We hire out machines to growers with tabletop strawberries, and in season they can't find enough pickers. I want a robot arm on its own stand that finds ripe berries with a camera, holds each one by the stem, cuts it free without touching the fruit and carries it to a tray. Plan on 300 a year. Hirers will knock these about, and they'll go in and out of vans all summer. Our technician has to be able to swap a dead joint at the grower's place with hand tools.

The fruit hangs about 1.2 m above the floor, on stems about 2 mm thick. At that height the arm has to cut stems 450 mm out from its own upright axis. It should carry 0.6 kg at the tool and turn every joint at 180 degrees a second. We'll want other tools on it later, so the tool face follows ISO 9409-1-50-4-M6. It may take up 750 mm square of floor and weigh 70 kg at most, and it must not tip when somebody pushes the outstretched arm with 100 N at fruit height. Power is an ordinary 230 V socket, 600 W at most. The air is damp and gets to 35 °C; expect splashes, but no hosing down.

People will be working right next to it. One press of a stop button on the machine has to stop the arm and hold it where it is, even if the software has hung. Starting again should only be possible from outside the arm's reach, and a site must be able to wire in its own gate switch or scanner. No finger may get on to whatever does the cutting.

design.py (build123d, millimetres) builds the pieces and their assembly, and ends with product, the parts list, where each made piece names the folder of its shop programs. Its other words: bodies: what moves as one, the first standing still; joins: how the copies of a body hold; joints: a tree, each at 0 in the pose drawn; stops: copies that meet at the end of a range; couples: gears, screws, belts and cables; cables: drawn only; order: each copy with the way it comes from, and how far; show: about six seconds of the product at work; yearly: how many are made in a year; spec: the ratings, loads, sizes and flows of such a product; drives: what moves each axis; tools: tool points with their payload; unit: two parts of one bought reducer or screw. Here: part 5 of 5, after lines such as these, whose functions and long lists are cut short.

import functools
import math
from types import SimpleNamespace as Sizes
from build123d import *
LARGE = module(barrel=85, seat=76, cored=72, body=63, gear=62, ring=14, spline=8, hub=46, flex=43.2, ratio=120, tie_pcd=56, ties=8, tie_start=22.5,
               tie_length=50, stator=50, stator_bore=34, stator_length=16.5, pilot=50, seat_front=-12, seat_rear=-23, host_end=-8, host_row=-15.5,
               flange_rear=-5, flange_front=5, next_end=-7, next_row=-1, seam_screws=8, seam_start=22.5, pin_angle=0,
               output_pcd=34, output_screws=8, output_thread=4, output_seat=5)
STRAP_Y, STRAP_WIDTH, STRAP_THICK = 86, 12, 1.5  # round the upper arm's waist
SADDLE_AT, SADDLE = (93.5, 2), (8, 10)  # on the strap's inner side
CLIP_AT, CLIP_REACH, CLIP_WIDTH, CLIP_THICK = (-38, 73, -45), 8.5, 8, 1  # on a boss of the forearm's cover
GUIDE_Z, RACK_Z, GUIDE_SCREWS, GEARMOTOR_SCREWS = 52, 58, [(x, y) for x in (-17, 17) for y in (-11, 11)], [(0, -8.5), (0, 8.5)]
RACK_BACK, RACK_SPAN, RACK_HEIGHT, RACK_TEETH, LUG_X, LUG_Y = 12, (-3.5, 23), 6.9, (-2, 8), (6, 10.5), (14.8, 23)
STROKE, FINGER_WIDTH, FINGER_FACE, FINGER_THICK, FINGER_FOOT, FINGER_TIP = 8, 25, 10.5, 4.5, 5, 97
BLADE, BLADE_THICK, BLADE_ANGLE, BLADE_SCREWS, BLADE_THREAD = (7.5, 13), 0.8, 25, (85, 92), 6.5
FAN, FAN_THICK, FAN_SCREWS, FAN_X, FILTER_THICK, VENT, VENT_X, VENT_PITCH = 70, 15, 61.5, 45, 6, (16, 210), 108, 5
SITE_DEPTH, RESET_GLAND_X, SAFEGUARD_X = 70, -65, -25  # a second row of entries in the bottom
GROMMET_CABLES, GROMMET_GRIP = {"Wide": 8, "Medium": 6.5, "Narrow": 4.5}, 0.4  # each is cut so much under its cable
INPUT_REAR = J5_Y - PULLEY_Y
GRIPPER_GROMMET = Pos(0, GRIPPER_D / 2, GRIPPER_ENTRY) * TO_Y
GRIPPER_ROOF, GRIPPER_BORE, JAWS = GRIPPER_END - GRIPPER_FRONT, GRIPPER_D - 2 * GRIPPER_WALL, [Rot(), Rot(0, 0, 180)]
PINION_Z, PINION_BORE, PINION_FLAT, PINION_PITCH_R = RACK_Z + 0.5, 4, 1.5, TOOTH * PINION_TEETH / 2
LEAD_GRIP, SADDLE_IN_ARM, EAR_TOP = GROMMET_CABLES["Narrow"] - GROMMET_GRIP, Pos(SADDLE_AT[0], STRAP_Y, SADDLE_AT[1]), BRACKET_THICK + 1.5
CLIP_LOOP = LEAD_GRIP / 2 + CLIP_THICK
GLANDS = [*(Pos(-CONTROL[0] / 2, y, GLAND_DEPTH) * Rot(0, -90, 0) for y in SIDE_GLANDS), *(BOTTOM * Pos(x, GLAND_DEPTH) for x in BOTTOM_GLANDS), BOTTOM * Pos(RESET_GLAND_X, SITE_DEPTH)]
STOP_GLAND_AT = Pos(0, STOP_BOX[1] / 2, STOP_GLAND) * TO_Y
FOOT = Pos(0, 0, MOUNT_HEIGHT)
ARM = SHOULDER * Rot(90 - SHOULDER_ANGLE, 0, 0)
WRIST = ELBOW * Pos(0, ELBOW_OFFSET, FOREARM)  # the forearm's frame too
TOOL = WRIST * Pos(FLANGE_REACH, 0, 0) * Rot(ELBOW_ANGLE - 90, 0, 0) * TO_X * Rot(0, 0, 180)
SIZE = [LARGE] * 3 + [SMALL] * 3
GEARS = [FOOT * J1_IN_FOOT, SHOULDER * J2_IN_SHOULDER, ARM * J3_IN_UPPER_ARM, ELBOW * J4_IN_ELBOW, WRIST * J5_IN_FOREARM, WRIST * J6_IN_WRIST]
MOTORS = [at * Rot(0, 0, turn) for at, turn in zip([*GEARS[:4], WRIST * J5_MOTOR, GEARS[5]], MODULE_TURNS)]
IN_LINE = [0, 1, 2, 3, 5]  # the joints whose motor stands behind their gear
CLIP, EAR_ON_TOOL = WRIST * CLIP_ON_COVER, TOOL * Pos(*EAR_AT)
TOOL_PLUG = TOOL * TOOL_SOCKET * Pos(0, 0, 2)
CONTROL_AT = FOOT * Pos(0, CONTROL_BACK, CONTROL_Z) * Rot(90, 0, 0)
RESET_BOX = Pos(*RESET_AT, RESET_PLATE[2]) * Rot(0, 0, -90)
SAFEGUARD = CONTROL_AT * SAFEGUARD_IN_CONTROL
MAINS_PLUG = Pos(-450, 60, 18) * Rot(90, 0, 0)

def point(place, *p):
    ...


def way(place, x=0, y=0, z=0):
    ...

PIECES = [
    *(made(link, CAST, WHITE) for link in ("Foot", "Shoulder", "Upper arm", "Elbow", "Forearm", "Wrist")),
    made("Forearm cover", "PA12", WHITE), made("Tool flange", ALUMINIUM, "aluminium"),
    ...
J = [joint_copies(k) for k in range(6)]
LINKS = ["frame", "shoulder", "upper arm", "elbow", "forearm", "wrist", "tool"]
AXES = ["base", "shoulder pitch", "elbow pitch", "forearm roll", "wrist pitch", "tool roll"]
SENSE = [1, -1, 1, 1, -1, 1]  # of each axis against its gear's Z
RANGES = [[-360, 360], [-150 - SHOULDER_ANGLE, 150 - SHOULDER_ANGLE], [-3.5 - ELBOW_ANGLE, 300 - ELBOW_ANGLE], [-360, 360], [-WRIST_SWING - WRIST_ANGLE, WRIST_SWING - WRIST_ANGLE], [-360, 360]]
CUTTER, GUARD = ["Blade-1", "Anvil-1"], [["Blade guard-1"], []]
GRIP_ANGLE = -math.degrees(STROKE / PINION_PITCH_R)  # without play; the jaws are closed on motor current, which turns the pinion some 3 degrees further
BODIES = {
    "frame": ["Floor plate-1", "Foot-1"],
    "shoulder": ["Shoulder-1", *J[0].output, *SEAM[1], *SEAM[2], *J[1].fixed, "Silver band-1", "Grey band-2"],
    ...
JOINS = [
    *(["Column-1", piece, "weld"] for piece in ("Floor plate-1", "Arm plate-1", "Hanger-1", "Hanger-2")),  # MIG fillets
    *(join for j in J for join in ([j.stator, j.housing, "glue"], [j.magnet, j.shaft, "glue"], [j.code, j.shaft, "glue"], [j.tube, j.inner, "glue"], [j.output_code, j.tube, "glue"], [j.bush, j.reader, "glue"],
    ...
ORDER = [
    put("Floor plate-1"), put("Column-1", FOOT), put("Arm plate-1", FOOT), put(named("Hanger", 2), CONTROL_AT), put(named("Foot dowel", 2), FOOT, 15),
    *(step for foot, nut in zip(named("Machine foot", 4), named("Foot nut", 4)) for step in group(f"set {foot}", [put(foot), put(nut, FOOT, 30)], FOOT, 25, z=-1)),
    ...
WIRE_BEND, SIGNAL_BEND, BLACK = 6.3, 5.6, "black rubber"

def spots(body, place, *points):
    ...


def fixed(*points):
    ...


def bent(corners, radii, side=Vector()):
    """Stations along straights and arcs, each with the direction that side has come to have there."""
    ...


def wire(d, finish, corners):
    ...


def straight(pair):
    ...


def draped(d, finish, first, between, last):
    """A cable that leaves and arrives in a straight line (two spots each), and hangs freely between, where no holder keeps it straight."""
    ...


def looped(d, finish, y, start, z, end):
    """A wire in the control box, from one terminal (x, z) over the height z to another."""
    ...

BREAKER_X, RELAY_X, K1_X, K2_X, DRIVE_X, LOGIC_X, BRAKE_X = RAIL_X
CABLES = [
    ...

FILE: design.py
    # camera lead: held in the junction box, by the strap on the upper arm, the clip on the forearm and the ear of the bracket; and gripper lead
    draped(GROMMET_CABLES["Narrow"], BLACK, fixed((30, -109, -62), (30, -109, -14)),
           [*fixed((35, -119, 20), (30, -118, 54)), *straight(fixed((18, -109, 87), (18, -109, 101))),
            *fixed((22, -102, 118), (31, -86, 124), (52, -72, 117), (73, -80, 108), (78, -105, 111), (59, -118, 116), (22, -97, 115), (4, -75, 131)),
            *spots("shoulder", FOOT, (15, -56, 172), (40, -33, 189), (63, -5, 196)),
            *spots("upper arm", ARM, (104, 24, -48), (138, 60, -38), (151, 80, -14), (150, STRAP_Y, 10), (141, STRAP_Y, 28.5), (122, STRAP_Y, 36.3), (103, STRAP_Y, 28.5), (95.3, STRAP_Y, 15)),
            *straight(spots("upper arm", ARM * SADDLE_IN_ARM, (0, 0, 0), (0, 0, -SADDLE[1]))), *spots("upper arm", ARM, (88, 85, -50), (66, 80, -84), (32, 76, -91), (-20, 72, -70), (-58, 70, -25), (-69, 75, 16)),
            *spots("elbow", FOOT, (-70, 88, 307)), *spots("forearm", WRIST, (-62, -22, -108), (-55, 21, -104), (-48, 52, -80)),
            *straight(spots("forearm", CLIP, *((-CLIP_REACH, y * CLIP_WIDTH / 2, CLIP_LOOP) for y in (1, -1)))), *spots("forearm", WRIST, (-47, 58, -14)),
            *spots("wrist", FOOT, (-50, 62, 488), (-33, 32, 487), (-2, 25, 487)), *spots("tool", FOOT, (32, 35, 497)),
            *bent([*spots("tool", EAR_ON_TOOL, (0, 0, -2), (0, 0, EAR_TOP + 18)), *spots("tool", FOOT, (85, -14, 511), (75.5, -14, 542), (75.5, 4, 542))], [15] * 3)[:-1]],
           spots("tool", FOOT, (75.5, 4, 542), (75.5, 14, 542))),
    draped(GROMMET_CABLES["Narrow"], BLACK, spots("tool", TOOL_PLUG, (24, 0, 13), (25, 0, 13)), spots("tool", FOOT, (54, 12, 496), (69, 6, 511), (85, -1, 496), (85, 3, 468), (81, 18, 449)),
           spots("tool", TOOL * GRIPPER_GROMMET, (0, 0, 3), (0, 0, -6), (0, 0, -19))),
    # mains cord, and the wiring in the control box
    draped(7, BLACK, spots("frame", MAINS_PLUG, (0, 0, 56), (0, 0, 60)), fixed((-446, -60, -738), (-420, -115, -700), (-300, -130, -660), (-140, -125, -520)), fixed((-85, -120, -340), (-85, -120, -300))),
    wire(2.2, "#9acd32 plastic", fixed((-84, -119, -300), (-84, -119, -290), (-64, -100, -290), (-64, -84, -290))),
    wire(4, "#9acd32 plastic", fixed((-22, -86, -287), (-5, -120, -286), (-5, -120, -352), (55, -64, -352), (55, -64, -296))),
    *(wire(2.2, finish, fixed((-86 + dx, -121, -300), (-86 + dx, -121, -291), (x, -136, -278), (x, -136, -175), (x, -126, -162), (x, -126, -150)))
      for dx, x, finish in ((0, BREAKER_X - 4.5, "brown plastic"), (2.3, BREAKER_X + 4.5, "blue plastic"))),
    *(wire(2.2, finish, fixed((BREAKER_X + 4.5, y, -66), (BREAKER_X + 4.5, y, -56), (-101, y, -56), (-101, y, -200), (-87, y, -200))) for y, finish in ((-100, "brown plastic"), (-106, "blue plastic"))),
    wire(2.8, "red plastic", fixed((K1_X, -110, -178), (K1_X, -110, -150))),
    looped(2.8, "red plastic", -110, (K1_X - 4, -66), -55, (K2_X + 4, -66)), looped(2.8, "red plastic", -110, (K2_X - 6, -150), -162, (DRIVE_X, -138)),
    wire(2.8, "red plastic", fixed((DRIVE_X, -114, -78), (DRIVE_X, -114, -44), (-89, -114, -44), (-103, -113, -70), (-103, -113, -160), (-103, -118.5, -178), (-113, -118.5, -178))),
    wire(2.8, "black plastic", fixed((-72, -118, -178), (-72, -118, -167), (-92, -121.5, -167), (-103, -121.5, -178), (-113, -121.5, -178))),
    *(wire(1.8, finish, fixed((x, -100, -178), (x, -100, top)))
      for x, top, finish in ((LOGIC_X, -138, "red plastic"), (BRAKE_X, -138, "red plastic"), (RELAY_X, -156, "black plastic"), (50, -152, "black plastic"))),
    looped(1.8, "red plastic", -100, (LOGIC_X, -78), -52, (RELAY_X + 6, -60)), looped(1.8, "red plastic", -94, (BRAKE_X, -78), -48, (RELAY_X - 6, -60)),
    wire(1.8, "red plastic", fixed((LOGIC_X, -106, -78), (LOGIC_X, -106, -70), (7, -106, -70))),
    wire(2.4, "black plastic", fixed((75, -112, -150), (75, -112, -165), (93, -112, -165), (93, -112, -298), (FAN_X + FAN / 2, -112, -298))),
    *(looped(2.4, "orange plastic", y, (RELAY_X, -60), -50, (x, -66)) for x, y in ((K1_X, -122), (K2_X, -126))),  # coil and mirror contact
    draped(GROMMET_CABLES["Medium"], "grey plastic", spots("frame", RESET_BOX * STOP_GLAND_AT, (0, 0, -14), (0, 0, 22)),
           fixed((-640, -200, -736), (-480, -200, -736), (-370, -195, -704), (-260, -185, -665), (-120, -165, -520)), spots("frame", CONTROL_AT * GLANDS[-1], (0, 0, 35), (0, 0, -153))),  # reset lead
    wire(3.6, "yellow plastic", [*spots("frame", SAFEGUARD, (0, 0, -10), (0, 0, -18)), *fixed((SAFEGUARD_X, -149, -270), (SAFEGUARD_X, -149, -200), (RELAY_X + 7, -149, -175), (RELAY_X + 7, -149, -156))]),
    wire(3.6, "grey plastic", fixed((-113, -120, -94), (-101, -121, -94), (-101, -144, -78), (-90, -144, -46), (RELAY_X, -144, -46), (RELAY_X, -144, -60))),
    wire(GROMMET_CABLES["Narrow"], "light grey plastic", fixed((-45, -120, -300), (-45, -120, -292), (-40, -140, -276), (20, -140, -200), (20, -140, -120), (20, -119, -120))),
]

product = {
    "name": "Strawberry harvesting robot",
    "yearly": 300,
    "pieces": {name: piece for some in PIECES for name, piece in some.items()},
    "bodies": BODIES,
    "joins": JOINS,

    "joints": [
        *({"name": axis, "type": "hinge", "on": LINKS[k], "moves": LINKS[k + 1], "at": point(GEARS[k]), "axis": way(GEARS[k], z=SENSE[k]), "range": RANGES[k]} for k, axis in enumerate(AXES)),
        *({"name": f"{axis} rotor", "type": "hinge", "on": LINKS[k], "moves": f"{axis} rotor", "at": point(MOTORS[k], 0, 0, SIZE[k].wall), "axis": way(GEARS[k], z=SENSE[k])} for k, axis in enumerate(AXES)),
        {"name": "wrist input", "type": "hinge", "on": "forearm", "moves": "wrist input", "at": point(GEARS[4], 0, 0, INPUT_REAR), "axis": way(GEARS[4], z=SENSE[4])},
        {"name": "grip", "type": "hinge", "on": "tool", "moves": "pinion", "at": point(TOOL, 0, 0, GUIDE_Z), "axis": way(TOOL, z=1), "range": [GRIP_ANGLE, 0]},
        *({"name": finger, "type": "slide", "on": "tool", "moves": finger, "at": point(TOOL * jaw, RACK_BACK, 0, RACK_Z), "axis": way(TOOL * jaw, y=1), "range": [-STROKE, 0]}
          for finger, jaw in zip(("near finger", "far finger"), JAWS)),
    ],
    "stops": [{"joint": finger, "at": end, "between": pair} for n, finger in enumerate(("near finger", "far finger"))
              for end, pair in ((-STROKE, [CUTTER[n], CUTTER[1 - n]]), (0, [f"Rack-{n + 1}", "Gripper housing-1"]))],
    "couples": [
        *({"follows": f"{axis} rotor" if k in IN_LINE else "wrist input", "drive": axis, "ratio": -SIZE[k].ratio, "between": [J[k].cam, J[k].flex], "unit": True} for k, axis in enumerate(AXES)),
        {"follows": "wrist pitch rotor", "drive": "wrist input", "between": ["Motor pulley-1", "Gear pulley-1"], "belt": "Belt-1"},
        *({"follows": finger, "drive": "grip", "ratio": math.radians(PINION_PITCH_R), "between": [f"Rack-{n + 1}", "Pinion-1"]} for n, finger in enumerate(("near finger", "far finger"))),
    ],
    # Rated: 0.3 N m x 120 x 0.73 and 0.1 N m x 100 x 0.75, under the gears' mean loads of 27 and 7.7 N m. Peak: the gears' start and stop torque, at 8 and 4 A.
    # A brake holds 0.3 x 120 = 36 N m, 1.6 times the shoulder's greatest load, or 0.15 x 100 = 15. Closing at speed it asks 49 or 20 N m of gears that bear 71 and 35 for a moment.
    # Grip: 0.35 N m on a 4.5 mm pitch radius is 39 N a jaw, 78 at the peak. Cutting a 2 mm stem and squeezing the pads takes 27, and 41 with the racks' friction (0.15, greased).
    "drives": [*({"joint": axis, "by": [j.stator, j.magnet], "rated": 26 if m is LARGE else 7.5, "peak": 37 if m is LARGE else 19, "speed": 180, "brake": True} for axis, j, m in zip(AXES, J, SIZE)),
               {"joint": "grip", "by": ["Gripper motor-1", "Gripper motor shaft-1"], "rated": 0.35, "peak": 0.7, "speed": 380}],
    "tools": [{"on": "Gripper housing-1", "at": point(TOOL, 0, 0, sum(BLADE_SCREWS) / 2), "payload_kg": 0.6}],
    "cables": CABLES,
    "order": ORDER,
    "show": [
        {"move": {"base": 20, "shoulder pitch": -25, "elbow pitch": 50, "forearm roll": 50, "tool roll": -35}, "seconds": 1.4},
        {"move": {"shoulder pitch": -12, "elbow pitch": 62, "wrist pitch": -12}, "seconds": 0.9},
        {"move": {"grip": GRIP_ANGLE}, "seconds": 0.5},
        {"move": {"base": -40, "shoulder pitch": -30, "elbow pitch": 30, "forearm roll": -35, "wrist pitch": 10, "tool roll": 25}, "seconds": 1.6},
        {"move": {"grip": 0}, "seconds": 0.5},
        {"move": {axis: 0 for axis in AXES}, "seconds": 1.2},
    ],
    "spec": {"grams": 66000, "volts": 230, "watts": 600, "mates": [["Tool flange-1", "PCD 50"]],
             "work": [{"drive": "grip", "by": "motor", "out": "near finger", "travel": STROKE, "newtons": 27, "rated": 350}]},
}
